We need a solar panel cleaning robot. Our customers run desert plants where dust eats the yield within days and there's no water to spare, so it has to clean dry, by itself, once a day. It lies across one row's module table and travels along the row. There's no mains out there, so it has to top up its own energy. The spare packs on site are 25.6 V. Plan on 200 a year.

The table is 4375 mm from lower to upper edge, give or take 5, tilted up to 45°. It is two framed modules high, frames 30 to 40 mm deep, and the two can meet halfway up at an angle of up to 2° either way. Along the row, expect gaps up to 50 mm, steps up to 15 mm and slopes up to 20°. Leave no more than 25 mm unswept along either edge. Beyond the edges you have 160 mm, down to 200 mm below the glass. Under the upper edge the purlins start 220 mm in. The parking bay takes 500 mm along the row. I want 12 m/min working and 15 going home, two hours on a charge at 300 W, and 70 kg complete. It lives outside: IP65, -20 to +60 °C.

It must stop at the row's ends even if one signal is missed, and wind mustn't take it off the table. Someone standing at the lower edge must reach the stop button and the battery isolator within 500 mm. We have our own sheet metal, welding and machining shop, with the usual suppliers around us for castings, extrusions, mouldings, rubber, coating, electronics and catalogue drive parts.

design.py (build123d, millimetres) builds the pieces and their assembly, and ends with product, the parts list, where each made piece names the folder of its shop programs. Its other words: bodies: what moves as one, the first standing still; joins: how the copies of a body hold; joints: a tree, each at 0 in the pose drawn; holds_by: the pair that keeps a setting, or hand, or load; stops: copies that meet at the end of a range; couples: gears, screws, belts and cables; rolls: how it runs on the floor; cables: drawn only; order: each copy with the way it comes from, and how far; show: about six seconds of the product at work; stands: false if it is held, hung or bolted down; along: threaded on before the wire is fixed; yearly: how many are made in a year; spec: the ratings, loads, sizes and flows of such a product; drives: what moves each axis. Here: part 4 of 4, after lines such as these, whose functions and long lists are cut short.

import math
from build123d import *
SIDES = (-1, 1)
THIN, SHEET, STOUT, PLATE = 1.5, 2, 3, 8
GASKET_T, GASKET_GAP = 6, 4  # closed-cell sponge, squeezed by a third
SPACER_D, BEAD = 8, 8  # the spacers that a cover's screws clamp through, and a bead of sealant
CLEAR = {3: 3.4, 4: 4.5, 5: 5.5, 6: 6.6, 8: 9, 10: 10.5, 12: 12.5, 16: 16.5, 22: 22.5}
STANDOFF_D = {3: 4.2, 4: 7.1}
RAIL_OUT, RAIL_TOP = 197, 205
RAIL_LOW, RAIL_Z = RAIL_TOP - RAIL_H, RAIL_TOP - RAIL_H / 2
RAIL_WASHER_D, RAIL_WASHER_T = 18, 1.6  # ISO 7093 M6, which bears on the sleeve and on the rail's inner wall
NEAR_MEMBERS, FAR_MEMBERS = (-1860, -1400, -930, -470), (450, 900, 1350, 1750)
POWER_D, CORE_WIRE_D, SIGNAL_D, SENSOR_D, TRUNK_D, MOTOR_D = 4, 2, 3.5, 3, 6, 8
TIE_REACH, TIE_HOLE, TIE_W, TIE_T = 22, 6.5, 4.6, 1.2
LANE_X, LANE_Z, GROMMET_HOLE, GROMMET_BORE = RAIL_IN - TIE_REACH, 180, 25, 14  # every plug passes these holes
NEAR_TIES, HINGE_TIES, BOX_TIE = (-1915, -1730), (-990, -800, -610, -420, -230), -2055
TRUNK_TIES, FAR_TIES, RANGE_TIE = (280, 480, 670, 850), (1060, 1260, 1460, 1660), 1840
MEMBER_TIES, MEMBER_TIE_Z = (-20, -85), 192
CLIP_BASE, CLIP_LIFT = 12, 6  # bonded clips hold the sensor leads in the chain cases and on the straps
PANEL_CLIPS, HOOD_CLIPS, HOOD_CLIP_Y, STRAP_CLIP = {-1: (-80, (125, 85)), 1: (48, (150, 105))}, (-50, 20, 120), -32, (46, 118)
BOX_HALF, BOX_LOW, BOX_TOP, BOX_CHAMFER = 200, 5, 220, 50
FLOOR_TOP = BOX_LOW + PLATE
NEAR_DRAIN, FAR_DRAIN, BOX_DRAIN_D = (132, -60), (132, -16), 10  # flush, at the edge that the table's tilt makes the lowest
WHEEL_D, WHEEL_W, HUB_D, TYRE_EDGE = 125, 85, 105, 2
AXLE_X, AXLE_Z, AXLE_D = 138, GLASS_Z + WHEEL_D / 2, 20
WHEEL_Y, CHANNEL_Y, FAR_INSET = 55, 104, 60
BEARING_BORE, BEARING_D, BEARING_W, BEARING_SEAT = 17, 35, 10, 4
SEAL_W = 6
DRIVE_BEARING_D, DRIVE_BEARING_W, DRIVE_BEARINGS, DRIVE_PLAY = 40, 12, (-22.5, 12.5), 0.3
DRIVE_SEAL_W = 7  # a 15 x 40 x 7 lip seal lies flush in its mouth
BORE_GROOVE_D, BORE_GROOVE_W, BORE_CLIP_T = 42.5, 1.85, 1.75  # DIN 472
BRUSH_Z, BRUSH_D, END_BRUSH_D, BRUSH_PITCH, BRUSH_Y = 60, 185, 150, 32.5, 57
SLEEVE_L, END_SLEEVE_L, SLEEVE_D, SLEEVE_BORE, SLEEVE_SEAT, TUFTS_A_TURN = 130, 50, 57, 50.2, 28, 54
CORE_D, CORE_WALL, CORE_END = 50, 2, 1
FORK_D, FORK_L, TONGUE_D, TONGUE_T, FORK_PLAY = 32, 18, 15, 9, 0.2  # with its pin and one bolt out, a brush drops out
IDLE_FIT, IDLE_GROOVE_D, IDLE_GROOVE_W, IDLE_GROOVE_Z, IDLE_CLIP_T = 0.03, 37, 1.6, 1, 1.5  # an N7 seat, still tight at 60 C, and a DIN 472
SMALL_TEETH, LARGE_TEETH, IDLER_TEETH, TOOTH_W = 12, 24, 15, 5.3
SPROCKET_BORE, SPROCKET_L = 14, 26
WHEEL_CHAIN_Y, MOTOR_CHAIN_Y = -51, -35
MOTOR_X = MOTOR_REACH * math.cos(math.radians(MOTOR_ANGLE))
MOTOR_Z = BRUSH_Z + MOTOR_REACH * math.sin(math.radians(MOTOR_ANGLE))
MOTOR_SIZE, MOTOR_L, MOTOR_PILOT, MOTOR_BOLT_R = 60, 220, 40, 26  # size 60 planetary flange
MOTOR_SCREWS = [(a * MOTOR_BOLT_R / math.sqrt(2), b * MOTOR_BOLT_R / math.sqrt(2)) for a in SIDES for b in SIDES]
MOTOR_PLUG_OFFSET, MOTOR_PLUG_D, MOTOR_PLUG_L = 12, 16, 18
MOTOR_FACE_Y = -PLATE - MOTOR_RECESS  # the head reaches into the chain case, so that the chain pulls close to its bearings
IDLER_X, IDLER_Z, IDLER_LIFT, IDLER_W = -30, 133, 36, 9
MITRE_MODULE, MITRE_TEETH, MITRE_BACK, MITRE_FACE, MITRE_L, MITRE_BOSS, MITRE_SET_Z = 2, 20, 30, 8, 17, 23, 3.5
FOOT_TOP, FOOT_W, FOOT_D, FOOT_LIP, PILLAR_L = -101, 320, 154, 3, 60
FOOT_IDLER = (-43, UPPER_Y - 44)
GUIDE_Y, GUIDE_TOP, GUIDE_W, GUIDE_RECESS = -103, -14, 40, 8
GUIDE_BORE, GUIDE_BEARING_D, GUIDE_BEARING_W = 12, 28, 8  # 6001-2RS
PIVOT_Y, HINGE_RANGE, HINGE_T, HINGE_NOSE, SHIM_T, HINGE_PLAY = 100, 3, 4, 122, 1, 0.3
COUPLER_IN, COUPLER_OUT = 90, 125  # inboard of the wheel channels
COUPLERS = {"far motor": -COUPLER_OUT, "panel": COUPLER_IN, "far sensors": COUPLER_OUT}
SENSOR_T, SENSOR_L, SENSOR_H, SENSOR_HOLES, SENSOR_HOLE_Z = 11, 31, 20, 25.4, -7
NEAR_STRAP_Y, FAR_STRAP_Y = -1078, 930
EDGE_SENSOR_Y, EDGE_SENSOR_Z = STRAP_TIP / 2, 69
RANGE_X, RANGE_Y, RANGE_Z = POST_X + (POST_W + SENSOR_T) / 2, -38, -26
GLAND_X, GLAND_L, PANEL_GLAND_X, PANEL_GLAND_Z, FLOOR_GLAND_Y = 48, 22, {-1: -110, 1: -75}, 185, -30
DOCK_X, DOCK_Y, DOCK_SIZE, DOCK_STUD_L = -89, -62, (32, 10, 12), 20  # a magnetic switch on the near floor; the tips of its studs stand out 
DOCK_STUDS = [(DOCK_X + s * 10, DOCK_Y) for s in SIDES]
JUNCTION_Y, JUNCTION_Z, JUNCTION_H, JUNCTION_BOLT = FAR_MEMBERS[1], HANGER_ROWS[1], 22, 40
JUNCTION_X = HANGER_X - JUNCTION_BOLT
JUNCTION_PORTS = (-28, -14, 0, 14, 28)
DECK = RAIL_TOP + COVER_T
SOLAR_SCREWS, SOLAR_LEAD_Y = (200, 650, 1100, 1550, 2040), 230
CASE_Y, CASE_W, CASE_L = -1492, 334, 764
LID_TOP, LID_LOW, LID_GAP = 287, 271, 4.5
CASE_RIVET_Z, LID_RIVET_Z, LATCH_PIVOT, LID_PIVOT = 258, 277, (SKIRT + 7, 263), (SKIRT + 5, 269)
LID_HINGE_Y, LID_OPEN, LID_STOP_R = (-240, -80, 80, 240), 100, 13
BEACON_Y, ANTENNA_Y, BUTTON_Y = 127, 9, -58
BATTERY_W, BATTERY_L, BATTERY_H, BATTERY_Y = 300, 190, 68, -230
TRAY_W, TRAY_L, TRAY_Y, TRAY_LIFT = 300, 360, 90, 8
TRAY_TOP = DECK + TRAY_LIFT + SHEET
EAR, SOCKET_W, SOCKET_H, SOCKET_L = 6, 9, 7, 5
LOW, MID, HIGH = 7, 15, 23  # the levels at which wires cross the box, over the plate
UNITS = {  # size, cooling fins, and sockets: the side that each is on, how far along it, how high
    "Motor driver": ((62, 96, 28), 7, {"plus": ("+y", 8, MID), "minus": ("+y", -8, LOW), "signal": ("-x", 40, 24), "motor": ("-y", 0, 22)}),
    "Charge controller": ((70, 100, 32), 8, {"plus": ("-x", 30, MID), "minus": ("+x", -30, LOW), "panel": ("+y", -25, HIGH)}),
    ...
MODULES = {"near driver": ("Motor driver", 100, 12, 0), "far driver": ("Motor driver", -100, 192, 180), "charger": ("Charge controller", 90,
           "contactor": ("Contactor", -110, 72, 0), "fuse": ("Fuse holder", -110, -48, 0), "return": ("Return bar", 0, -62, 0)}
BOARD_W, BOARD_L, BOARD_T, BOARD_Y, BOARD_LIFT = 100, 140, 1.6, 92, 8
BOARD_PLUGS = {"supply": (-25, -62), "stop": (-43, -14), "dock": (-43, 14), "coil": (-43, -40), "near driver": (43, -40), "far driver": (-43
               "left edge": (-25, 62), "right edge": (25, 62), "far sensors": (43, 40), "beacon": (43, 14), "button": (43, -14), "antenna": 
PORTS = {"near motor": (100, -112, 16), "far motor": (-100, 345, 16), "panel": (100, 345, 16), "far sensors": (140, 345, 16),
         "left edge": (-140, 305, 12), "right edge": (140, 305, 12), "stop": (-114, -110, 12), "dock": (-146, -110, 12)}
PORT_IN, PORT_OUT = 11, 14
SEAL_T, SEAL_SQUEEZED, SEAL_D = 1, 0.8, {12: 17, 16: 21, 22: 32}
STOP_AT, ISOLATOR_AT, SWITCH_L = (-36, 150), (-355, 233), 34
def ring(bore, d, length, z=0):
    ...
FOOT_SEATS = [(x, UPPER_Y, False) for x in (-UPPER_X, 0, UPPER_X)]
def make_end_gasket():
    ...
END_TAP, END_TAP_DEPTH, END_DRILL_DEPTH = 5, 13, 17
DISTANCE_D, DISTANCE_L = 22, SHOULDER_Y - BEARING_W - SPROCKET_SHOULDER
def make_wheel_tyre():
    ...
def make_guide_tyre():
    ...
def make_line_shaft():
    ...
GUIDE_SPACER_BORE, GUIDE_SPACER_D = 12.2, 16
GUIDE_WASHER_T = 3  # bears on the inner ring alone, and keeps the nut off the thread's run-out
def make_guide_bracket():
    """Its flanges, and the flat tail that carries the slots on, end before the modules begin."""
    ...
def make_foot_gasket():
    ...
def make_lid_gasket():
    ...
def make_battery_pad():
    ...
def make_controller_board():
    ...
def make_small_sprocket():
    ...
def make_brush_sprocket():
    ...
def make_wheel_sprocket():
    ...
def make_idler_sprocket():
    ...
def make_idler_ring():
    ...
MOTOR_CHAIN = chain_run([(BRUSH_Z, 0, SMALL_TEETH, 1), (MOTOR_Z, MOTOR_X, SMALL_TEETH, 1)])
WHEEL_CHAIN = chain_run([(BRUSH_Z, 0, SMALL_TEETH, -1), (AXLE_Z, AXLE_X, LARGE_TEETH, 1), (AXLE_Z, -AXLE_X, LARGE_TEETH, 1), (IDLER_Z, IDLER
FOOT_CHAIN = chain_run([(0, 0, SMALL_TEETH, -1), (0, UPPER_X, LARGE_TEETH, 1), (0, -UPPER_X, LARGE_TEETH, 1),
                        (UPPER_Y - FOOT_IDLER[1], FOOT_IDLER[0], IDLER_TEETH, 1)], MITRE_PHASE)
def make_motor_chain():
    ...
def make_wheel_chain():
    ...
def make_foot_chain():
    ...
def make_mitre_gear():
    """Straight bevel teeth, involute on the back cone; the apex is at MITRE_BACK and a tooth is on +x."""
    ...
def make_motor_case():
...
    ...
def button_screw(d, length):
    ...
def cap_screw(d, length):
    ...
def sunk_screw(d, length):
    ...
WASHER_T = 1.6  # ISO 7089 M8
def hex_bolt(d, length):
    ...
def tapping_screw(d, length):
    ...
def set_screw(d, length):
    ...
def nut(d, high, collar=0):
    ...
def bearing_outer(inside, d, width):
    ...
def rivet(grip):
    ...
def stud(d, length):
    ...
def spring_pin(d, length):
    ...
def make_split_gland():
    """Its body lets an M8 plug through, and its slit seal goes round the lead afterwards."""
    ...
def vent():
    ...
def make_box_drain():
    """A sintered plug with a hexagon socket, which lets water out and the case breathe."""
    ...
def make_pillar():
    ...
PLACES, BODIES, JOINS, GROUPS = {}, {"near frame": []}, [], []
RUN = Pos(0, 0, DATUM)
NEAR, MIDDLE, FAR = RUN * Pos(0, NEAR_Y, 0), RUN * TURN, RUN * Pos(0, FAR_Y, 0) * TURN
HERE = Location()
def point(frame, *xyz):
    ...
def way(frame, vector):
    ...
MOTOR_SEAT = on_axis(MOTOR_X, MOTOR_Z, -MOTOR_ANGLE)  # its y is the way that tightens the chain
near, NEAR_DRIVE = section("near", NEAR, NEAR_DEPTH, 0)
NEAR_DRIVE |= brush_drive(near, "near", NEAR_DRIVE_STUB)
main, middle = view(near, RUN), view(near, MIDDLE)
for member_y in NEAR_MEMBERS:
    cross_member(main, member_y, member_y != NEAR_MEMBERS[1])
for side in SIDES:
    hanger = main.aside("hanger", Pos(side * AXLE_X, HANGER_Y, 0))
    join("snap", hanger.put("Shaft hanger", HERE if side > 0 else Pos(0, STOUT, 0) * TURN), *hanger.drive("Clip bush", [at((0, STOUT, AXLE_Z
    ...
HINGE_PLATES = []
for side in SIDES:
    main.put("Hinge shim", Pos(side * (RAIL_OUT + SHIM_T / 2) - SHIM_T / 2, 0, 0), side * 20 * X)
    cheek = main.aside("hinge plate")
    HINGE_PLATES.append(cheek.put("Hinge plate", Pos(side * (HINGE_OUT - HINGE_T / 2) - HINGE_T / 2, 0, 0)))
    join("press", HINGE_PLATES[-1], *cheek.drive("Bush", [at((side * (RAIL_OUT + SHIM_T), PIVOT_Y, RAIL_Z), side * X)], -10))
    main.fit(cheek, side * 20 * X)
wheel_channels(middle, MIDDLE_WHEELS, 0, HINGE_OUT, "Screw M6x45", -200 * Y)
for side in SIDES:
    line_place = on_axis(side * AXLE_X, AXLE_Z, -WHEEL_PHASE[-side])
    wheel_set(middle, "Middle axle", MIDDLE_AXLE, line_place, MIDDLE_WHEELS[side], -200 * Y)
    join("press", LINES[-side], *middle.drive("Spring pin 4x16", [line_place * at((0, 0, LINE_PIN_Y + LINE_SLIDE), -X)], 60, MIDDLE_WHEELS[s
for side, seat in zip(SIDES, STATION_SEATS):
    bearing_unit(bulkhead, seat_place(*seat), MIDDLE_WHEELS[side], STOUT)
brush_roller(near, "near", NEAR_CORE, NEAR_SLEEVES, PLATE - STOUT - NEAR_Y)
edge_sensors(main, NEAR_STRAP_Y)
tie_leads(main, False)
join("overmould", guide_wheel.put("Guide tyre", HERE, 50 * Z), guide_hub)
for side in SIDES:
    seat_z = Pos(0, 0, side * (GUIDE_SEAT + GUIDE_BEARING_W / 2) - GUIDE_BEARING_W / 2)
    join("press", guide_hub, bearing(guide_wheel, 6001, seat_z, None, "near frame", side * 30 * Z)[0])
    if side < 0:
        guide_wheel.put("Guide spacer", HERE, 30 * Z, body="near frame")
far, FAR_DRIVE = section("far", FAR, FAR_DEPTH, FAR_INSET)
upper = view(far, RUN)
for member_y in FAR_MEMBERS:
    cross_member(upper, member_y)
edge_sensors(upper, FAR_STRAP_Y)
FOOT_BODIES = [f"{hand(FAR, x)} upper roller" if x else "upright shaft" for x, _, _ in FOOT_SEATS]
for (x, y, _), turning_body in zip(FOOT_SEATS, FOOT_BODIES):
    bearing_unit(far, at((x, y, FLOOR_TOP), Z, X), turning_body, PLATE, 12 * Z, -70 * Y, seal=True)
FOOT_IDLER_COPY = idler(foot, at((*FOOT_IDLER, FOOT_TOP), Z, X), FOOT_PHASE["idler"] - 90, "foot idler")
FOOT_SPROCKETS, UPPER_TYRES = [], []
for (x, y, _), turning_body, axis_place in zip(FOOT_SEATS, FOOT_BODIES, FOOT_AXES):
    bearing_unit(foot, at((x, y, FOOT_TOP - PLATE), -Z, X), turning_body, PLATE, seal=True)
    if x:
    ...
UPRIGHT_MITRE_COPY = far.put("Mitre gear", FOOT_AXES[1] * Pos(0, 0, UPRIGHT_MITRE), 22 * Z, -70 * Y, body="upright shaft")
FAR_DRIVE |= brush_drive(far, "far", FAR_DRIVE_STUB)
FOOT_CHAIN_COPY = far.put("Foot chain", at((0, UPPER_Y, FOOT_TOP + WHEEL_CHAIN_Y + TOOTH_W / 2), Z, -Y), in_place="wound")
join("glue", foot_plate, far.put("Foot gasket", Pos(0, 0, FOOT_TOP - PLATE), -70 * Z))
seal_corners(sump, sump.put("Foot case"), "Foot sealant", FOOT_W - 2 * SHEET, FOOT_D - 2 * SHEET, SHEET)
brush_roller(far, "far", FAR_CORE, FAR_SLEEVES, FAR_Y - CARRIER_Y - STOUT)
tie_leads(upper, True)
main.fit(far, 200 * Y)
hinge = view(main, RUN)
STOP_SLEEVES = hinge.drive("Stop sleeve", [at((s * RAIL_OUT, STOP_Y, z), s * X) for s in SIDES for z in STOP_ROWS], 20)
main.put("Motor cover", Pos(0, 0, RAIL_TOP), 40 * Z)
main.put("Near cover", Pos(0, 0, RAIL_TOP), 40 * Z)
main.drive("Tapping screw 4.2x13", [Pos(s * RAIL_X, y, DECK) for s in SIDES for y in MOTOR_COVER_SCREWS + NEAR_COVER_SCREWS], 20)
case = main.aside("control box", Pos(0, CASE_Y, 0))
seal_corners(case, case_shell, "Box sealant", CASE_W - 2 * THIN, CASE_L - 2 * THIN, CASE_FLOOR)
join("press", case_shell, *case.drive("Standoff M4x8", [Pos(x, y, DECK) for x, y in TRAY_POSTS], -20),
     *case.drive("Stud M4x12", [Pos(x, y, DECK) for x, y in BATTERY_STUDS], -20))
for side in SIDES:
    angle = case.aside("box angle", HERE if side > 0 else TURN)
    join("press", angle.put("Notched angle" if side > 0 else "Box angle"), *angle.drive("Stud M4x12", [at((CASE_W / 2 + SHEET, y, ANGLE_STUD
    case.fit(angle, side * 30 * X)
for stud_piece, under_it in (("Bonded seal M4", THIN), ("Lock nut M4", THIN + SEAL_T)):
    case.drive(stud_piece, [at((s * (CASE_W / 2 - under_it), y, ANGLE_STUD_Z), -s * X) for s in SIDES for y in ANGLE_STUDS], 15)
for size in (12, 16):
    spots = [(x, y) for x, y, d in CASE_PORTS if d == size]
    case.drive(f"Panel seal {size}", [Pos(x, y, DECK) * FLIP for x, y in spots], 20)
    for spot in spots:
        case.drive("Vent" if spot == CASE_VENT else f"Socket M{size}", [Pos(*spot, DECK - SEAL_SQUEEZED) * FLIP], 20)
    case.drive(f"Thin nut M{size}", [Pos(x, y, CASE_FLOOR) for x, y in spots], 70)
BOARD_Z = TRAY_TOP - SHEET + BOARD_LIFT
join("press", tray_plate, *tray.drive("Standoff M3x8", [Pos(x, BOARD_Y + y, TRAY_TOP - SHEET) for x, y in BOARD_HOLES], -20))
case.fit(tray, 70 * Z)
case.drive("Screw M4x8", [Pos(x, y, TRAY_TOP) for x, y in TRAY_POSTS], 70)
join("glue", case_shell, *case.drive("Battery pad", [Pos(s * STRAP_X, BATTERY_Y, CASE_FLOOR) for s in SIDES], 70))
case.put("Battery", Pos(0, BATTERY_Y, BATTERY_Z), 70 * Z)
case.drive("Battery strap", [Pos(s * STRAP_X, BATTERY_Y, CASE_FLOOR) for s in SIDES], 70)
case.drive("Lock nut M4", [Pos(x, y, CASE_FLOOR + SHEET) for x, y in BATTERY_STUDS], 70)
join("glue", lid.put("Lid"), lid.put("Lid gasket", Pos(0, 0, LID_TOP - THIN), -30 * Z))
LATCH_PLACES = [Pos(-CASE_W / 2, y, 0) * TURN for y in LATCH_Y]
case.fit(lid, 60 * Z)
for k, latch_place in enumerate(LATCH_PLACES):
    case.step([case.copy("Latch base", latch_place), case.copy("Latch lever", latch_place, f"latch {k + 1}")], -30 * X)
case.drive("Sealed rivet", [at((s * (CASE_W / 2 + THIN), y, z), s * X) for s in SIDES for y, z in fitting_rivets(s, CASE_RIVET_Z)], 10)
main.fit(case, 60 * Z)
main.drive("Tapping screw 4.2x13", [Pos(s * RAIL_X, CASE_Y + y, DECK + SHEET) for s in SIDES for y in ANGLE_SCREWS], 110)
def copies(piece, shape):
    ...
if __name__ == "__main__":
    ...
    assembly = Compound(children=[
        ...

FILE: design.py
        *copies("Guide bracket", make_guide_bracket()),  # Guide bracket
        *copies("Line shaft", make_line_shaft()),  # Line shaft
        *copies("Wheel tyre", make_wheel_tyre()),  # Wheel tyre
        *copies("Guide tyre", make_guide_tyre()),  # Guide tyre
        *copies("End gasket", make_end_gasket()),  # End gasket
        *copies("Foot gasket", make_foot_gasket()),  # Foot gasket
        *copies("Lid gasket", make_lid_gasket()),  # Lid gasket
        *copies("Battery pad", make_battery_pad()),  # Battery pad
        *copies("Controller board", make_controller_board()),  # Controller board
        *copies("Split gland", make_split_gland()),  # Split gland
        *copies("Socket M12", panel_socket(12)),  # Socket M12
        *copies("Socket M16", panel_socket(16)),  # Socket M16
        *copies("Motor case", make_motor_case()),  # Motor case
        *copies("Motor shaft", make_motor_shaft()),  # Motor shaft
        *copies("Small sprocket", make_small_sprocket()),  # Small sprocket
        *copies("Brush sprocket", make_brush_sprocket()),  # Brush sprocket
        *copies("Wheel sprocket", make_wheel_sprocket()),  # Wheel sprocket
        *copies("Idler sprocket", make_idler_sprocket()),  # Idler sprocket
        *copies("Idler ring", make_idler_ring()),  # Idler ring
        *copies("Motor chain", make_motor_chain()),  # Motor chain
        *copies("Wheel chain", make_wheel_chain()),  # Wheel chain
        *copies("Foot chain", make_foot_chain()),  # Foot chain
        *copies("Mitre gear", make_mitre_gear()),  # Mitre gear
        *copies("Brush sleeve", make_brush_sleeve()),  # Brush sleeve
        *copies("End sleeve", make_end_sleeve()),  # End sleeve
        *copies("Bush", make_bush()),  # Bush
        *copies("Clip bush", make_clip_bush()),  # Clip bush
        *copies("Lip seal", lip_seal(AXLE_D, BEARING_D, SEAL_W)),  # Lip seal
        *copies("Drive seal", lip_seal(TONGUE_D, DRIVE_BEARING_D, DRIVE_SEAL_W)),  # Drive seal
        *copies("Circlip", make_circlip()),  # Circlip
        *copies("Bore circlip", bore_circlip(DRIVE_BEARING_D, BORE_GROOVE_D, BORE_CLIP_T)),  # Bore circlip
        *copies("Idle circlip", bore_circlip(BEARING_D, IDLE_GROOVE_D, IDLE_CLIP_T)),  # Idle circlip
        *copies("Clevis pin", make_clevis_pin()),  # Clevis pin
        *copies("E-clip", make_e_clip()),  # E-clip
        *copies("Key 5x18", key(5, 18)),  # Key 5x18
        *copies("Key 5x20", key(5, 20)),  # Key 5x20
        *copies("Key 5x40", key(5, 40)),  # Key 5x40
        *copies("Key 6x18", key(6, 18)),  # Key 6x18
        *copies("Spring pin 4x16", spring_pin(4, 16)),  # Spring pin 4x16
        *copies("Distance ring", ring(BEARING_BORE + 0.1, DISTANCE_D, DISTANCE_L)),  # Distance ring
        *copies("End washer", ring(5.5, 18, 2)),  # End washer
        *copies("Guide washer", ring(CLEAR[10], GUIDE_SPACER_D, GUIDE_WASHER_T)),  # Guide washer
        *copies("Pillar", make_pillar()),  # Pillar
        *copies("Vent", vent()),  # Vent
        *copies("Drain", vent()),  # Drain
        *copies("Box drain", make_box_drain()),  # Box drain
        *copies("Cover spacer", ring(5.3, SPACER_D, GASKET_GAP)),  # Cover spacer
        *copies("Bonded seal M4", ring(CLEAR[4], 7, SEAL_T)),  # Bonded seal M4
        *copies("Bonded seal M6", ring(CLEAR[6], 11, SEAL_T)),  # Bonded seal M6
        *copies("Box sealant", make_box_sealant()),  # Box sealant
        *copies("Foot sealant", make_foot_sealant()),  # Foot sealant
        *copies("Grommet", make_grommet()),  # Grommet
        *copies("Cable tie 3", cable_tie(SENSOR_D, 1, SHEET)),  # Cable tie 3
        *copies("Cable tie 2x3", cable_tie(SENSOR_D, 2)),  # Cable tie 2x3
        *copies("Cable tie 6", cable_tie(TRUNK_D, 1)),  # Cable tie 6
        *copies("Cable tie 2x6", cable_tie(TRUNK_D, 2)),  # Cable tie 2x6
        *copies("Cable tie 8", cable_tie(MOTOR_D, 1)),  # Cable tie 8
        *copies("Cable clip", make_cable_clip()),  # Cable clip
        *copies("Panel seal 12", ring(12, SEAL_D[12], SEAL_T)),  # Panel seal 12
        *copies("Panel seal 16", ring(16, SEAL_D[16], SEAL_T)),  # Panel seal 16
        *copies("Panel seal 22", ring(22, SEAL_D[22], SEAL_T)),  # Panel seal 22
        *copies("Switch nut", nut(22, 5)),  # Switch nut
        *copies("Charging panel", make_solar_panel()),  # Charging panel
        *copies("Battery", make_battery()),  # Battery
        *copies("Motor driver", module("Motor driver")),  # Motor driver
        *copies("Charge controller", module("Charge controller")),  # Charge controller
        *copies("Contactor", module("Contactor")),  # Contactor
        *copies("Fuse holder", module("Fuse holder")),  # Fuse holder
        *copies("Return bar", module("Return bar")),  # Return bar
        *copies("Stop button", switch_body()),  # Stop button
        *copies("Stop mushroom", make_stop_mushroom()),  # Stop mushroom
        *copies("Isolator", switch_body()),  # Isolator
        *copies("Isolator knob", make_isolator_knob()),  # Isolator knob
        *copies("Beacon", make_beacon()),  # Beacon
        *copies("Antenna", make_antenna()),  # Antenna
        *copies("Start button", make_start_button()),  # Start button
        *copies("Distance sensor", make_sensor()),  # Distance sensor
        *copies("Edge sensor", make_sensor()),  # Edge sensor
        *copies("Dock switch", make_dock_switch()),  # Dock switch
        *copies("Sensor junction", make_sensor_junction()),  # Sensor junction
        *copies("Cable coupler", make_cable_coupler()),  # Cable coupler
        *copies("Discharge strip", make_discharge_strip()),  # Discharge strip
        *copies("Wiper", make_wiper()),  # Wiper
        *copies("Edge strip", make_edge_strip()),  # Edge strip
        *copies("Latch base", make_latch_base()),  # Latch base
        *copies("Latch lever", make_latch_lever()),  # Latch lever
        *copies("Latch keeper", make_latch_keeper()),  # Latch keeper
        *copies("Box leaf", make_box_leaf()),  # Box leaf
        *copies("Lid leaf", make_lid_leaf()),  # Lid leaf
        *copies("Screw M3x6", button_screw(3, 6)),  # Screw M3x6
        *copies("Screw M4x8", button_screw(4, 8)),  # Screw M4x8
        *copies("Screw M5x10", button_screw(5, 10)),  # Screw M5x10
        *copies("Screw M5x12", button_screw(5, 12)),  # Screw M5x12
        *copies("Screw M5x16", button_screw(5, 16)),  # Screw M5x16
        *copies("Screw M6x12", button_screw(6, 12)),  # Screw M6x12
        *copies("Screw M6x16", button_screw(6, 16)),  # Screw M6x16
        *copies("Screw M6x40", button_screw(6, 40)),  # Screw M6x40
        *copies("Screw M6x45", button_screw(6, 45)),  # Screw M6x45
        *copies("Cap screw M6x130", cap_screw(6, 130)),  # Cap screw M6x130
        *copies("Sunk screw M8x16", sunk_screw(8, 16)),  # Sunk screw M8x16
        *copies("Bolt M8x20", hex_bolt(8, 20)),  # Bolt M8x20
        *copies("Bolt M8x25", hex_bolt(8, 25)),  # Bolt M8x25
        *copies("Set screw M4x6", set_screw(4, 6)),  # Set screw M4x6
        *copies("Tapping screw 2.9x16", tapping_screw(2.9, 16)),  # Tapping screw 2.9x16
        *copies("Tapping screw 4.2x9.5", tapping_screw(4.2, 9.5)),  # Tapping screw 4.2x9.5
        *copies("Tapping screw 4.2x13", tapping_screw(4.2, 13)),  # Tapping screw 4.2x13
        *copies("Lock nut M4", nut(4, 3.2, 1.8)),  # Lock nut M4
        *copies("Lock nut M5", nut(5, 4.7, 1.5)),  # Lock nut M5
        *copies("Lock nut M6", nut(6, 5.2, 1.8)),  # Lock nut M6
        *copies("Lock nut M10", nut(10, 8.4, 3)),  # Lock nut M10
        *copies("Thin nut M12", nut(12, 6)),  # Thin nut M12
        *copies("Thin nut M16", nut(16, 8)),  # Thin nut M16
        *copies("Rail washer", ring(6.4, RAIL_WASHER_D, RAIL_WASHER_T)),  # Rail washer
        *copies("Washer M8", ring(8.4, 16, WASHER_T)),  # Washer M8
        *copies("Rivet 3x3", rivet(3)),  # Rivet 3x3
        *copies("Rivet 3x4", rivet(4)),  # Rivet 3x4
        *copies("Sealed rivet", rivet(3)),  # Sealed rivet
        *copies("Stud M4x12", stud(4, 12)),  # Stud M4x12
        *copies("Standoff M3x8", ring(3, STANDOFF_D[3], BOARD_LIFT)),  # Standoff M3x8
        *copies("Standoff M4x8", ring(4, STANDOFF_D[4], TRAY_LIFT)),  # Standoff M4x8
        *copies("Bearing 6003 inner", ring(BEARING_BORE, 22.8, BEARING_W)),  # Bearing 6003 inner
        *copies("Bearing 6003 outer", bearing_outer(23.3, BEARING_D, BEARING_W)),  # Bearing 6003 outer
        *copies("Bearing 6203 inner", ring(BEARING_BORE, 24.4, DRIVE_BEARING_W)),  # Bearing 6203 inner
        *copies("Bearing 6203 outer", bearing_outer(24.9, DRIVE_BEARING_D, DRIVE_BEARING_W)),  # Bearing 6203 outer
        *copies("Bearing 6001 inner", ring(GUIDE_BORE, 17.1, GUIDE_BEARING_W)),  # Bearing 6001 inner
        *copies("Bearing 6001 outer", bearing_outer(17.6, GUIDE_BEARING_D, GUIDE_BEARING_W)),  # Bearing 6001 outer
    ])

# ---------------------------------------------------------------- wiring

# Rails
#   BAT   25.6 V: battery, fuse holder. There a 30 A fuse feeds the isolator (4 mm2), and a 7.5 A fuse the charge controller (100 W panel, 4 A, 1.5 mm2).
#   DRIVE 25.6 V, 2 x 15 A peak: isolator, the fuse holder's switched bar, contactor, both drivers; 4 mm2 out, and back to the return bar.
#   CTRL  25.6 V, 3 A fuse on the switched bar (0.75 mm2), 2 A fuse on the board: beacon, seven sensors, the 5 V converter and the 3.3 V regulator.
#   SAFE  25.6 V, 1 A: CTRL through the stop button. It feeds the contactor coil and both brakes, so a stop cuts the drives and sets the brakes.
# Near motor, Hall sensors and brake: near driver, one screened 8 mm hybrid cable. Far motor: far driver, the same cable through a coupler at the hinge;
#   its screen bonds the far frame. Each driver takes speed, direction and the brake's two leads from its plug on the board, and gives back the Hall count.
# Near edge sensors (PNP): the plugs "left edge" and "right edge". Far edge sensors and both range sensors (0 to 10 V): junction box, 6 mm trunk, coupler,
#   "far sensors". Stop button: "stop". Dock switch (PNP): "dock".
# Each end of the row has two magnets for the dock switch. The first slows the robot to 60 mm/s, and the second stops and homes it. If that one is missed,
#   the edge sensors stop it within 4 of the 17 mm that a gap of 50 leaves them; if the first is missed, the Hall count slows it.
# Charging panel: 6 mm twin cable, coupler, charge controller. Beacon, start button and antenna: their plugs, by a loop at the lid's hinge.
# The control box has a socket for every outside lead. These are made to length and laid with their plugs on; slit grommets and gland seals close round them.
#   A tie grips them about every 200, so no slack can gather over the brush.

# Each lead ends in a keyed plug or a crimped lug, and is drawn up to its socket without it
BEND_RATIO = 3.6
RED, BLACK, GREY = "red rubber", "black rubber", "grey rubber"


def route(body, frame, *corners):
    return [(body, (frame * Pos(*corner)).position) for corner in corners]


def cable(d, finish, corners):
    """A cable along straight runs, bent round each corner."""
    ways = [(b - a).normalized() for (_, a), (_, b) in zip(corners, corners[1:])]
    through = [(*corners[0], ways[0])]
    for (body, corner), a, b in zip(corners[1:], ways, ways[1:]):
        leg = BEND_RATIO * d * math.tan(math.radians(a.get_angle(b)) / 2)
        through += [(body, corner - a * leg, a), (body, corner + b * leg, b)] if leg > 0.2 else [(body, corner, a)]
    through.append((*corners[-1], ways[-1]))
    return {"d": d, "finish": finish, "through": [[body, point(HERE, *spot), way(HERE, heading)] for body, spot, heading in through]}


def in_box(*corners):
    return route("near frame", case.frame, *corners)


def under(body, *corners):
    return route(body, RUN, *corners)


def terminal(name, which):
    unit, x, y, turn = MODULES[name]
    (w, l, _), _, sockets = UNITS[unit]
    side, along, z = sockets[which]
    return route("near frame", case.frame * Pos(x, y, TRAY_TOP) * Rot(0, 0, turn) * Location(socket(side, w / 2, l / 2, along, z)), (0, 0, SOCKET_L))


def across(height, *corners):
    """Corners in the control box, at one height over the plate."""
    return in_box(*[(x, y, TRAY_TOP + height) for x, y in corners])


def pole(k):
    return route("near frame", case.frame * Pos(0, BATTERY_Y, BATTERY_Z) * Location(BATTERY_SOCKETS[k]), (0, 0, SOCKET_L))


def to_motor(body, frame):
    return route(body, frame * MOTOR_SEAT, *[(0, MOTOR_PLUG_OFFSET, MOTOR_FACE_Y + MOTOR_L + MOTOR_PLUG_L + y) for y in (20, 0)])


def from_plug(name, height, shift=0):
    x, y = BOARD_PLUGS[name]
    return in_box((x + shift, BOARD_Y + y, BOARD_Z + BOARD_T)) + across(height, (x + shift, BOARD_Y + y))


def to_port(name, height):
    """Inside the control box, down to a socket."""
    x, y, _ = PORTS[name]
    return across(height, (x, y)) + in_box((x, y, DECK - SEAL_SQUEEZED + PORT_IN))


def from_port(name, low):
    """Under the control box, down from a socket."""
    x, y, _ = PORTS[name]
    return in_box((x, y, DECK - SEAL_SQUEEZED - PORT_OUT), (x, y, low))


def lane(body, side, *ys, lift=0):
    """Through the ties beside a rail; of two leads, one lies above the other."""
    return under(body, *[(side * LANE_X, y, LANE_Z + lift) for y in ys])


def to_coupler(name, side, join_at, leave_at, lift=0):
    """Along a near rail, from so far before its first tie to so far beyond its last."""
    x, face = COUPLERS[name], PLATE + COUPLER_ENDS[0]
    return lane("near frame", side, HINGE_TIES[0] - join_at, HINGE_TIES[-1] + leave_at, lift=lift) + under("near frame", (x, -120, LANE_Z), (x, face, LANE_Z))


def from_coupler(name):
    x = COUPLERS[name]
    return under("near frame", (x, PLATE + COUPLER_ENDS[1], LANE_Z)) + under("far frame", (x, PIVOT_Y + 10, LANE_Z))


def over_hinge(name, side, end):
    """From a coupler, with a bow that gives the hinge its slack, and along a far rail."""
    return from_coupler(name) + under("far frame", (side * (COUPLER_OUT + 10), 180, LANE_Z - 12)) + lane("far frame", side, TRUNK_TIES[0] - 30, end)


def to_edge_sensor(body, side, strap):
    """Under a rail, down the inside of its strap and round the strap's edge."""
    (y, z), inside, out = STRAP_CLIP, side * (RAIL_OUT - CLIP_LIFT), side * (RAIL_OUT + STOUT + SENSOR_T / 2)
    corners = [(side * 160, y, z + 20), (inside, y, z + 20), (inside, y, z - 16), (out, y + 16, EDGE_SENSOR_Z), (out, EDGE_SENSOR_Y + SENSOR_L / 2, EDGE_SENSOR_Z)]
    return under(body, *[(a, strap + b, c) for a, b, c in corners])


def into_box(body, frame, side, swing):
    """From a lane through a gland into a chain case. There it goes down the panel (side -1), or along under the hood (side 1)."""
    x, hood_z = PANEL_GLAND_X[side], BOX_TOP - SHEET - CLIP_LIFT
    corners = [(x, swing, PANEL_GLAND_Z), (x, HOOD_CLIP_Y, PANEL_GLAND_Z)]
    return route(body, frame, *corners, (x, HOOD_CLIP_Y, hood_z)) if side > 0 else route(body, frame, *corners) + down_panel(body, frame, side)


def down_panel(body, frame, side):
    x, rows = PANEL_CLIPS[side]
    return route(body, frame, (x, -PLATE - CLIP_LIFT, rows[0] + 20), (x, -PLATE - CLIP_LIFT, 66))


def under_hood(body, frame, x):
    return route(body, frame, (x, HOOD_CLIP_Y, BOX_TOP - SHEET - CLIP_LIFT))


def to_range_sensor(side):
    """side is that of the far station."""
    lead, x = RANGE_Z + SENSOR_L / 2, side * GLAND_X
    across_case = under_hood("far frame", FAR, PANEL_CLIPS[side][0]) + down_panel("far frame", FAR, side) if side > 0 else []
    return (lane("far frame", 1, FAR_TIES[0] - 10, RANGE_TIE + 20, lift=side * SENSOR_D / 2) + into_box("far frame", FAR, side, 120) + across_case
            + route("far frame", FAR, (x, FLOOR_GLAND_Y, 48), (x, FLOOR_GLAND_Y, BOX_LOW), (side * RANGE_X, RANGE_Y, lead + 4.5), (side * RANGE_X, RANGE_Y, lead)))


def to_near_box(name, side):
    return from_port(name, 172) + lane("near frame", -1, NEAR_TIES[-1] + 20, BOX_TIE - 20, lift=side * SENSOR_D / 2) + into_box("near frame", NEAR, side, 50)


def from_junction(port, y):
    return under("far frame", *[(JUNCTION_X + JUNCTION_PORTS[port], JUNCTION_Y + along, JUNCTION_Z) for along in (JUNCTION_H, y)])


def from_lid(y, back, height):
    """Along the lid to its hinge, and back along the box."""
    z = TRAY_TOP + height
    return route("lid", case.frame, (0, y, LID_TOP + SEAL_SQUEEZED - STEM_L), (0, y, z), (LOOP_X, y, z)) + across(height, (LOOP_X, back))


def to_isolator(side, x):
    """Between the battery and the wall, and along the box's lower end."""
    y = ISOLATOR_AT[0] + side * 5
    return across(MID, (x, y), (CASE_W / 2 + SEAL_SQUEEZED - SWITCH_L, y))


def from_fuse(which, x):
    (body, start), = terminal("fuse", which)
    return [(body, start), (body, Vector(x, start.Y, start.Z))]


OVER, LOOP_X, WALL_LANES, STOP_BACK = 40, 158, (-154, -160), BOX_HALF + SEAL_SQUEEZED - SWITCH_L
CABLES = [
    cable(POWER_D, RED, pole(0) + terminal("fuse", "in")),
    *[cable(POWER_D, RED, from_fuse(which, x) + to_isolator(s, x)) for which, x, s in zip(("out", "switched"), WALL_LANES, (1, -1))],
    cable(POWER_D, RED, from_fuse("drive", WALL_LANES[0]) + across(MID, (WALL_LANES[0], 62)) + terminal("contactor", "in")),
    cable(POWER_D, RED, terminal("contactor", "far") + terminal("far driver", "plus")),
    cable(POWER_D, RED, terminal("contactor", "near") + across(MID, (-100, 5), (58, 5), (58, 110), (108, 110)) + terminal("near driver", "plus")),
    cable(POWER_D, BLACK, pole(1) + terminal("return", "battery")),
    cable(POWER_D, BLACK, terminal("return", "near") + across(LOW, (30, -30), (58, 0), (58, 95), (92, 95)) + terminal("near driver", "minus")),
    cable(POWER_D, BLACK, terminal("return", "far") + across(LOW, (-30, -30), (-72, -30), (-72, 100), (-92, 128)) + terminal("far driver", "minus")),
    cable(SENSOR_D, RED, terminal("charger", "plus") + across(MID, (-58, 222), (-58, 40)) + across(HIGH, (-58, 15), (-58, -48)) + terminal("fuse", "charge")),
    cable(SENSOR_D, BLACK, terminal("charger", "minus") + across(LOW, (148, 162), (148, -90), (20, -90)) + terminal("return", "charge")),
    cable(CORE_WIRE_D, RED, from_plug("supply", 32, -2) + across(32, (-90, 15)) + across(26, (-122, 5)) + terminal("fuse", "control")),
    cable(CORE_WIRE_D, BLACK, from_plug("supply", 27, 2) + across(27, (-10, -20)) + across(11, (-10, -38)) + terminal("return", "control")),
    cable(SIGNAL_D, GREY, from_plug("stop", OVER - 2) + to_port("stop", OVER - 2)),
    cable(SENSOR_D, GREY, to_near_box("stop", 1) + under_hood("near frame", NEAR, 148) + route("near frame", NEAR, (148, *STOP_AT), (STOP_BACK, *STOP_AT))),
    cable(SENSOR_D, GREY, from_plug("dock", OVER + 4) + to_port("dock", OVER + 4)),
    cable(SENSOR_D, GREY, to_near_box("dock", -1) + route("near frame", NEAR, (DOCK_X, DOCK_Y, 55), (DOCK_X, DOCK_Y, FLOOR_TOP + DOCK_SIZE[2]))),
    cable(SIGNAL_D, GREY, from_plug("coil", 29) + terminal("contactor", "coil")),
    *[cable(SIGNAL_D, GREY, from_plug(driver, 24) + terminal(driver, "signal")) for driver in ("near driver", "far driver")],
    cable(SIGNAL_D, GREY, from_lid(BEACON_Y, 92, 44) + from_plug("beacon", 44)[::-1]),
    cable(SIGNAL_D, GREY, from_lid(BUTTON_Y, -25, 45) + across(50, (60, -25)) + from_plug("button", 50)[::-1]),
    cable(CORE_WIRE_D, BLACK, from_lid(ANTENNA_Y, 36, 45) + from_plug("antenna", 56)[::-1]),
    *[cable(MOTOR_D, BLACK, terminal(f"{end} driver", "motor") + to_port(f"{end} motor", 35)) for end in ("near", "far")],
    cable(MOTOR_D, BLACK, from_port("near motor", 155) + lane("near frame", 1, NEAR_TIES[-1] + 20, NEAR_TIES[0] - 20) + to_motor("near frame", NEAR)),
    cable(MOTOR_D, BLACK, from_port("far motor", 155) + to_coupler("far motor", -1, 30, 30)),
    cable(MOTOR_D, BLACK, over_hinge("far motor", -1, FAR_MEMBERS[3] + 25) + to_motor("far frame", FAR)),
    cable(TRUNK_D, BLACK, terminal("charger", "panel") + across(HIGH, (65, 275)) + to_port("panel", HIGH)),
    cable(TRUNK_D, BLACK, from_port("panel", 162) + to_coupler("panel", 1, 20, 20, -TRUNK_D / 2)),
    cable(TRUNK_D, GREY, from_port("far sensors", 162) + to_coupler("far sensors", 1, 70, 40, TRUNK_D / 2)),
    cable(TRUNK_D, BLACK, from_coupler("panel") + under("far frame", *[(COUPLER_IN, SOLAR_LEAD_Y - y, RAIL_TOP - 8) for y in (30, 0)])),
    cable(TRUNK_D, GREY, from_plug("far sensors", OVER) + to_port("far sensors", OVER)),
    cable(TRUNK_D, GREY, over_hinge("far sensors", 1, JUNCTION_Y + 65) + from_junction(4, 65)[::-1]),
    *[cable(SENSOR_D, GREY, run) for s, edge in zip(SIDES, ("left edge", "right edge"))
      for run in (from_plug(edge, OVER + 6) + to_port(edge, OVER + 6), from_port(edge, 150) + to_edge_sensor("near frame", s, NEAR_STRAP_Y))],
    cable(SENSOR_D, GREY, from_junction(0, 50) + under("far frame", *[(x, JUNCTION_Y + TIE_REACH, MEMBER_TIE_Z) for x in (MEMBER_TIES[0] + 25, MEMBER_TIES[1] - 25)])
          + to_edge_sensor("far frame", -1, FAR_STRAP_Y)),
    cable(SENSOR_D, GREY, from_junction(3, 85) + to_edge_sensor("far frame", 1, FAR_STRAP_Y)),
    *[cable(SENSOR_D, GREY, from_junction(port, y) + to_range_sensor(s)) for s, port, y in ((-1, 2, 100), (1, 1, 110))],
]

# ---------------------------------------------------------------- the product

AL_SHEET, AL_BAR, AL_PROFILE, STAINLESS = "aluminium 5052-H32", "aluminium 6061-T6", "aluminium 6063-T6", "stainless steel 304"
WHITE, DARK, ORANGE = "#f2f2ee paint", "#46484a paint", "#f0561a paint"
MADE = [
    (AL_PROFILE, DARK, "Near left rail, Near right rail, Far left rail, Far right rail"),
    (AL_PROFILE, "#77797b paint", "Post"),
    (AL_PROFILE, WHITE, "Panel clamp"),
    (AL_SHEET, DARK, "Cross member, Left side plate, Right side plate, Left channel, Right channel, Middle bulkhead, Brush carrier, Sensor strap, Shaft hanger, Foot plate"),
    (AL_SHEET, WHITE, "End panel, End rim, Near hood, Far hood, Near floor, Far floor, End cover, Foot case, Control box, Lid"),
    (AL_SHEET, ORANGE, "Motor cover, Near cover, Far cover, Box angle, Notched angle"),
    (AL_SHEET, "aluminium", "Hinge shim, Electronics plate, Battery strap, Motor plate, Wiper bracket"),
    ("structural steel S355", DARK, "Hinge plate, Retaining plate"),
    ("structural steel S355", "zinc steel", "Idler slide, Idler post"),
    (AL_BAR, "aluminium", "Bearing housing, Drive housing, Brush plug, Idle plug, Near brush core, Far brush core, Guide spacer, Bolt sleeve, Pivot sleeve"),
    (AL_BAR, "#4c4e50 paint", "Wheel hub"),
    (AL_BAR, "black paint", "Guide hub"),
    ("stainless steel 303", "stainless steel", "Near axle, Middle axle, Far axle, Roller axle, Upright shaft, Near drive stub, Far drive stub, Idle stub, "
                                                "Guide spindle, Hinge pin, Stop sleeve"),
    (STAINLESS, "stainless steel", "Guide bracket, Backing bar"),
    (AL_BAR, "#38393b paint", "Line shaft"),
    ("rubber EPDM", "black rubber", "Wheel tyre, Guide tyre"),
    ("foam", "grey foam", "End gasket, Foot gasket, Lid gasket, Battery pad"),  # closed-cell EPDM sponge
    ("FR4", "green", "Controller board"),
]


def bought(name, material, grams, finish=None, **words):
    return {"bought": name, "material": material, "finish": finish or material, "grams": grams, **words}


def thread(d, pitch, start, end, male=True):
    return {"male": male, "d": d, "pitch": pitch, "from": list(start), "to": list(end)}


def stem(d, length):
    return [thread(d, 1.5, (0, 0, 0), (0, 0, -length))]


GEARMOTOR = ("geared brushless motor 24 V 150 W, 30:1, with Hall sensors and enclosed spring-applied brake, IP66 with its plug, "
             "output bearings for 900 N radial at mid shaft and 1500 N static")
IDLER, LATCH, LID_HINGE = "idler sprocket 06B z15 with sealed ball bearing", "toggle latch", "torque hinge 2 N m"
STOP_BUTTON, ISOLATOR = "emergency stop button 22 mm, latching, NC, 24 V 5 A, IP65", "battery isolator switch 22 mm, 32 V 40 A, IP65"

# Screws that go into tapped holes and standoffs carry a patch that locks and seals their thread
STANDARD = {
    "Screw M3x6": "ISO7380 M3x6", "Screw M4x8": "ISO7380 M4x8", "Screw M5x10": "ISO7380 M5x10", "Screw M5x12": "ISO7380 M5x12", "Screw M5x16": "ISO7380 M5x16",
    "Screw M6x12": "ISO7380 M6x12", "Screw M6x16": "ISO7380 M6x16", "Screw M6x40": "ISO7380 M6x40", "Screw M6x45": "ISO7380 M6x45",
    "Cap screw M6x130": "ISO4762 M6x130", "Sunk screw M8x16": "ISO10642 M8x16", "Set screw M4x6": "ISO4026 M4x6",
    "Bolt M8x20": "ISO4017 M8x20", "Bolt M8x25": "ISO4017 M8x25", "Washer M8": "ISO7089 M8", "E-clip": "DIN6799 5",
    "Tapping screw 2.9x16": "TAPPING 2.9x16", "Tapping screw 4.2x9.5": "TAPPING 4.2x9.5", "Tapping screw 4.2x13": "TAPPING 4.2x13",
    "Lock nut M4": "ISO10511 M4", "Lock nut M5": "ISO7040 M5", "Lock nut M6": "ISO7040 M6", "Lock nut M10": "ISO7040 M10",
    "Thin nut M12": "ISO4035 M12x1.5", "Thin nut M16": "ISO4035 M16x1.5", "Rivet 3x3": "RIVET 3x3", "Rivet 3x4": "RIVET 3x4",
    "Stud M4x12": "STUD M4x12", "Standoff M3x8": "STANDOFF M3x8", "Standoff M4x8": "STANDOFF M4x8",
}
BEARINGS = {6001: ("12 x 28 x 8", 6, 16), 6003: ("17 x 35 x 10", 11, 28), 6203: ("17 x 40 x 12", 18, 47)}  # sizes, grams of the inner and the outer part

# A unit of several materials is listed by that of its case
BOUGHT = {
    **{name: {"bought": size, "finish": "stainless steel"} for name, size in STANDARD.items()},
    **{f"Bearing {size} {part}": bought(f"ball bearing {size}-2RS C3, {sizes}, sealed on both sides, stainless", "stainless steel", weight)
       for size, (sizes, *grams) in BEARINGS.items() for part, weight in zip(("inner", "outer"), grams)},
    "Split gland": bought("cable gland M16 x 1.5 with slit seal, for leads of 3 to 4 with plugs to 10.5, IP67", "PA6", 6, "light grey plastic", threads=stem(16, 8)),
    "Socket M12": bought("panel socket M8, keyed, 4 A, mounting thread M12 x 1.5, IP67", "PA6", 8, "black plastic", threads=stem(12, PORT_IN)),
    "Socket M16": bought("panel socket M16, keyed, 20 A, IP67", "PA6", 14, "black plastic", threads=stem(16, PORT_IN)),
    "Motor case": bought(GEARMOTOR, "aluminium", 2300, "black paint", threads=[thread(5, 0.8, (x, y, 0), (x, y, 11), False) for x, y in MOTOR_SCREWS]),
    "Motor shaft": bought(GEARMOTOR, "steel", 100, threads=[thread(5, 0.8, (0, 0, MOTOR_SHAFT["start"]), (0, 0, MOTOR_SHAFT["start"] + END_TAP_DEPTH), False)]),
    "Small sprocket": bought("sprocket 06B-1 z12, hub 24 x 26, bore 14 with keyway, C45, teeth hardened", "steel", 78, "blackened steel"),
    "Brush sprocket": bought("double-single sprocket 06B-1 z12, hub 24 x 26, bore 14 with keyway, C45, teeth hardened", "steel", 97, "blackened steel"),
    "Wheel sprocket": bought("sprocket 06B-1 z24, hub 32 x 26, bore 14 with keyway, C45, teeth hardened", "steel", 257, "blackened steel"),
    "Idler sprocket": bought(IDLER, "steel", 61, "zinc steel"), "Idler ring": bought(IDLER, "steel", 7),
    "Motor chain": bought(f"roller chain 06B-1, {len(MOTOR_CHAIN[0])} links, nickel-plated", "steel", 164),
    "Wheel chain": bought(f"roller chain 06B-1, {len(WHEEL_CHAIN[0])} links, nickel-plated", "steel", 375),
    "Foot chain": bought(f"roller chain 06B-1, {len(FOOT_CHAIN[0])} links, nickel-plated", "steel", 305),
    "Mitre gear": bought("mitre gear m2 z20, mounting distance 30, bore 14 with keyway, C45, teeth hardened", "steel", 73,
                         threads=[thread(4, 0.7, (0, 13, MITRE_SET_Z), (0, SPROCKET_BORE / 2, MITRE_SET_Z), False)]),
    **{name: bought(f"{spiral} roller brush segment {d} x {CORE_D} x {length} with fixing hole, PA66 filament 0.2", "PA6", grams, "#58585a plastic")
       for name, spiral, d, length, grams in (("Brush sleeve", "spiral", BRUSH_D, SLEEVE_L, 137), ("End sleeve", "double-spiral", END_BRUSH_D, END_SLEEVE_L, 63))},
    "Bush": bought("polymer flanged bush 16 x 18 x 5", "acetal (POM)", 1, "dark grey plastic"),
    "Clip bush": bought("polymer clip bush 16 x 18 for 3 mm sheet, slit", "acetal (POM)", 0.5, "dark grey plastic", flexible=True),
    "Lip seal": bought("shaft lip seal 20 x 35 x 6 NBR", "rubber NBR", 6, "black rubber"),
    "Drive seal": bought("shaft lip seal 15 x 40 x 7 NBR, with dust lip", "rubber NBR", 10, "black rubber"),
    "Circlip": bought("circlip DIN 471 20 x 1.2", "stainless spring steel 301", 1.5, "stainless steel", flexible=True),
    "Bore circlip": bought("circlip DIN 472 40 x 1.75", "stainless spring steel 301", 5, "stainless steel", flexible=True),
    "Idle circlip": bought("circlip DIN 472 35 x 1.5", "stainless spring steel 301", 3.5, "stainless steel", flexible=True),
    "Clevis pin": bought("clevis pin 6 x 36 with groove", "stainless steel", 9),
    **{f"Key 5x{length}": bought(f"parallel key DIN 6885 A 5 x 5 x {length}", "steel", grams) for length, grams in ((18, 3), (20, 4), (40, 8))},
    "Key 6x18": bought("parallel key DIN 6885 A 6 x 6 x 18", "stainless steel", 5),
    "Spring pin 4x16": bought("spring pin ISO 8752 4 x 16", "stainless steel", 1),
    "Distance ring": bought(f"bearing spacer {BEARING_BORE} x {DISTANCE_D} x {DISTANCE_L}", "stainless steel", 4),
    "End washer": bought("washer ISO 7094 5.5 x 18 x 2", "stainless steel", 4),
    "Rail washer": bought(f"washer ISO 7093 6.4 x {RAIL_WASHER_D} x {RAIL_WASHER_T}", "stainless steel", 2.8),
    "Guide washer": bought(f"spacer {CLEAR[10]} x {GUIDE_SPACER_D} x {GUIDE_WASHER_T}", "stainless steel", 3),
    "Pillar": bought("hexagon spacer M5 x 60, male and female", "stainless steel", 25, threads=[thread(5, 0.8, (0, 0, 0), (0, 0, -7)),
                                                                                                thread(5, 0.8, (0, 0, PILLAR_L), (0, 0, PILLAR_L - 11), False)]),
    "Vent": bought("membrane vent M12 x 1.5, IP67", "PA6", 3, "light grey plastic", threads=stem(12, 8)),
    "Drain": bought("breather drain M12 x 1.5, IP66", "PA6", 3, "light grey plastic", threads=stem(12, 8)),
    "Box drain": bought("flush breather drain M10 x 1, sintered, IP66", "stainless steel", 4, threads=[thread(BOX_DRAIN_D, 1, (0, 0, 0), (0, 0, -PLATE))]),
    "Cover spacer": bought(f"spacer 5.3 x {SPACER_D} x {GASKET_GAP}", "stainless steel", 1),
    "Bonded seal M4": bought("bonded seal 4.5 x 7 x 1, with NBR lip", "stainless steel", 0.2),
    "Bonded seal M6": bought("bonded seal 6.6 x 11 x 1, with NBR lip", "stainless steel", 0.5),
    "Sealed rivet": bought("closed-end blind rivet 3 x 7 with sealing ring under its head, watertight", "stainless steel", 0.5, set=True),
    **{f"{where} sealant": bought("polyurethane sealant", "rubber", 2, "grey rubber") for where in ("Box", "Foot")},
    "Grommet": bought(f"slit grommet {GROMMET_HOLE} x {GROMMET_BORE}", "rubber EPDM", 3, "black rubber"),
    **{f"Cable tie {leads}": bought(f"push-mount cable tie {TIE_W} wide on a stand-off of {TIE_REACH}, for a {TIE_HOLE} hole, weatherproof", "PA6", 1, "black plastic",
                                    flexible=True) for leads in ("3", "2x3", "6", "2x6", "8")},
    "Cable clip": bought(f"bond-on cable clip {CLIP_BASE} x {CLIP_BASE} for a lead of {SENSOR_D}, weatherproof", "PA6", 0.3, "black plastic"),
    **{f"Panel seal {size}": bought(f"flat sealing washer {size} x {d} x {SEAL_T}", "rubber EPDM", 0.4, "black rubber") for size, d in SEAL_D.items()},
    "Switch nut": bought("lock nut M22 x 1.5", "PA6", 3, "black plastic", threads=[thread(22, 1.5, (0, 0, 0), (0, 0, 5), False)]),
    "Charging panel": bought("solar panel 100 W 36 V, aluminium-backed laminate 1905 x 392", "aluminium", 3300, "#565d8c plastic"),
    "Battery": bought("LiFePO4 battery 25.6 V 30 Ah with protection board and thermistor", "ABS", 6000, "#2858a8 plastic"),
    "Motor driver": bought("brushless motor driver 24 V 15 A with Hall inputs and brake terminals", "aluminium", 220, "black paint"),
    "Charge controller": bought("MPPT solar charge controller 24 V 10 A, fused", "aluminium", 260),
    "Contactor": bought("DC contactor 24 V 50 A, coil 4 W", "PA6", 150, "black plastic"),
    "Fuse holder": bought("fuse block 32 V with MIDI fuse 30 A, blade fuses 7.5 A and 3 A, and a switched bar", "PA6", 90, "red plastic"),
    "Return bar": bought("bus bar 6-way 50 A", "brass", 60),
    "Stop button": bought(STOP_BUTTON, "PA6", 25, "yellow plastic", threads=stem(22, 12)), "Stop mushroom": bought(STOP_BUTTON, "PA6", 10, "red plastic"),
    "Isolator": bought(ISOLATOR, "PA6", 40, "black plastic", threads=stem(22, 12)), "Isolator knob": bought(ISOLATOR, "PA6", 6, "red plastic"),
    "Beacon": bought("LED beacon 24 V 1 W, IP65", "PC", 45, "white plastic", threads=stem(16, STEM_L)),
    "Antenna": bought("puck antenna 868 MHz, IP67", "ASA", 35, "black plastic", threads=stem(12, STEM_L)),
    "Start button": bought("push button 16 mm, 24 V, IP67", "stainless steel", 18, "white paint", threads=stem(16, STEM_L)),
    "Distance sensor": bought("infrared distance sensor 24 V, 5 to 100 mm, output 0 to 10 V, IP67", "stainless steel", 25),
    "Edge sensor": bought("infrared sensor with background suppression 24 V, to 100 mm, PNP output, 1 ms, IP67", "stainless steel", 25),
    "Dock switch": bought("magnetic proximity switch 24 V, range 60 mm, PNP output, on two M4 studs, IP67", "PA6", 15, "black plastic",
                          threads=[thread(4, 0.7, (x - DOCK_X, 0, 0), (x - DOCK_X, 0, -DOCK_STUD_L)) for x, _ in DOCK_STUDS]),
    "Sensor junction": bought("M8 sensor junction box, 4 ports and trunk, 24 V, IP67", "PA6", 45, "black plastic"),
    "Cable coupler": bought("bulkhead plug and socket M16, keyed, 20 A, IP67", "PA6", 25, "black plastic", threads=stem(16, 14)),
    "Discharge strip": bought("conductive strip brush 76 long, carbon-filled nylon in a flanged holder", "aluminium", 14, "black paint"),
    "Wiper": bought("fan-tufted strip brush 87 wide, PA66 filament 0.2 in a flanged holder", "aluminium", 12, "black paint"),
    "Edge strip": bought("straight strip brush 88 long, PA66 filament 0.2 in a flanged holder", "aluminium", 25, "black paint"),
    "Latch base": bought(LATCH, "stainless steel", 9), "Latch lever": bought(LATCH, "stainless steel", 16), "Latch keeper": bought("latch keeper", "stainless steel", 6),
    "Box leaf": bought(LID_HINGE, "stainless steel", 20), "Lid leaf": bought(LID_HINGE, "stainless steel", 15),
}

ALONG, UP = [0, 1, 0], [0, 0, 1]


def turns(name, on, place, axis=ALONG, **words):
    return {"name": name, "type": "hinge", "on": on, "moves": name, "at": place, "axis": axis, **words}


def chained(follows, drive, follower, driver, belt, **words):
    """No chain is twisted: "crossed" stands for a sprocket that meshes from outside the loop"""
    return {"follows": follows, "drive": drive, "between": [follower, driver], "belt": belt, **words}


def drive_train(end, frame, made, inset):
    """The joints of one end, their couples, and its drive. The wheels turn at half the gearmotor's speed."""
    on, lead, other, brush = f"{end} frame", made["wheels"][-1], made["wheels"][1], f"{end} brush"
    joints = [turns(made["wheels"][s], on, point(frame, s * AXLE_X, WHEEL_Y + inset, AXLE_Z)) for s in SIDES]
    joints += [turns(brush, on, point(frame, 0, 0, BRUSH_Z)), turns(f"{end} motor", on, point(frame, MOTOR_X, 0, MOTOR_Z)),
               turns(f"{end} idler", on, point(frame, IDLER_X, WHEEL_CHAIN_Y + TOOTH_W / 2, IDLER_Z))]
    driver, belt = made["sprockets"][-1], made["wheel chain"]
    couples = [chained(other, lead, made["sprockets"][1], driver, belt), chained(f"{end} idler", lead, made["idler"], driver, belt),
               chained(brush, lead, made["brush sprocket"], driver, belt, crossed=True),
               chained(f"{end} motor", brush, made["motor sprocket"], made["brush sprocket"], made["motor chain"])]
    # The gearmotor's 12.9 N m, through both chains, as one drive at the lead wheel; its brush takes about a quarter of this
    return joints, couples, {"joint": lead, "by": made["motor"], "rated": 24, "peak": 48, "speed": 300, "brake": True}


NEAR_JOINTS, NEAR_COUPLES, NEAR_MOTOR = drive_train("near", NEAR, NEAR_DRIVE, 0)
FAR_JOINTS, FAR_COUPLES, FAR_MOTOR = drive_train("far", FAR, FAR_DRIVE, FAR_INSET)


def sweep_to(x):
    return {"roll": x, "lower roller": round(math.degrees(x / (WHEEL_D / 2)))}


product = {
    "name": "Solar panel cleaning robot",
    "yearly": 200,
    "pieces": {**{name: {"folder": name.lower().replace(" ", "_"), "material": material, "finish": finish} for material, finish,
                  names in MADE for name in names.split(", ")}, **BOUGHT},
    "bodies": BODIES,
    "joins": JOINS,
    "joints": [
        {"name": "section hinge", "type": "hinge", "on": "near frame", "moves": "far frame", "at": point(RUN, 0, PIVOT_Y, RAIL_Z), "axis": [1, 0, 0],
         "range": [-HINGE_RANGE, HINGE_RANGE], "holds_by": "load"},  # the modules under the wheels set it
        *NEAR_JOINTS, *FAR_JOINTS,
        *[turns(body, "far frame", point(FAR, x, y, FOOT_TOP + WHEEL_Y), UP) for body, (x, y, _) in zip(FOOT_BODIES, FOOT_SEATS)],
        turns("foot idler", "far frame", point(FAR, *FOOT_IDLER, FOOT_TOP + WHEEL_CHAIN_Y + TOOTH_W / 2), UP),
        turns("lower roller", "near frame", point(NEAR, 0, GUIDE_Y, GUIDE_TOP - GUIDE_W / 2), UP),
        *[turns(f"latch {k + 1}", "near frame", point(case.frame * place, LATCH_PIVOT[0], 0, LATCH_PIVOT[1]), [0, -1, 0], range=[0, 60],
                holds_by=[f"Latch lever-{k + 1}", f"Latch base-{k + 1}"]) for k, place in enumerate(LATCH_PLACES)],  # over centre
        turns("lid", "near frame", point(case.frame, CASE_W / 2 + LID_PIVOT[0], 0, LID_PIVOT[1]), range=[0, LID_OPEN], after={"latch 1": 60, "latch 2": 60},
              holds_by=["Lid leaf-1", "Box leaf-1"]),  # all four hinges share the lid's 2.4 N m
    ],
    "stops": [{"joint": "section hinge", "at": s * HINGE_RANGE, "between": [STOP_SLEEVES[0], HINGE_PLATES[0]]} for s in SIDES]
             + [{"joint": "lid", "at": LID_OPEN, "between": ["Lid leaf-1", "Box leaf-1"]}],
    "couples": [
        *NEAR_COUPLES, *FAR_COUPLES,
        {"follows": "upright shaft", "drive": "far brush", "ratio": -1, "between": [UPRIGHT_MITRE_COPY, FAR_DRIVE["mitre"]]},
        *[chained(FOOT_BODIES[k], "upright shaft", FOOT_SPROCKETS[k], FOOT_SPROCKETS[1], FOOT_CHAIN_COPY, crossed=True) for k in (0, 2)],
        chained("foot idler", "upright shaft", FOOT_IDLER_COPY, FOOT_SPROCKETS[1], FOOT_CHAIN_COPY, crossed=True),
    ],
    "drives": [NEAR_MOTOR, FAR_MOTOR],
    "rolls": {"along": [1, 0, 0], "wheels": [[made["wheels"][s], made["tyres"][s]] for made in (NEAR_DRIVE, FAR_DRIVE) for s in SIDES]},
    "stands": False,  # it hangs on the tilted module table by its upper guide rollers
    "cables": CABLES,
    "order": main.steps,
    "show": [{"move": sweep_to(700), "seconds": 3.5, "steady": True}, {"move": {"section hinge": HINGE_RANGE}, "seconds": 0.6},
             {"move": {"section hinge": 0}, "seconds": 0.6}, {"move": sweep_to(300), "seconds": 2, "steady": True}],
    "spec": {"grams": 70000, "volts": 25.6, "watts": 300, "ip": 65, "run_hours": 2,
             "loads": [{"on": copy, "newtons": 243, "way": ALONG} for copy in UPPER_TYRES]},  # its weight on a table tilted by 45 degrees
}
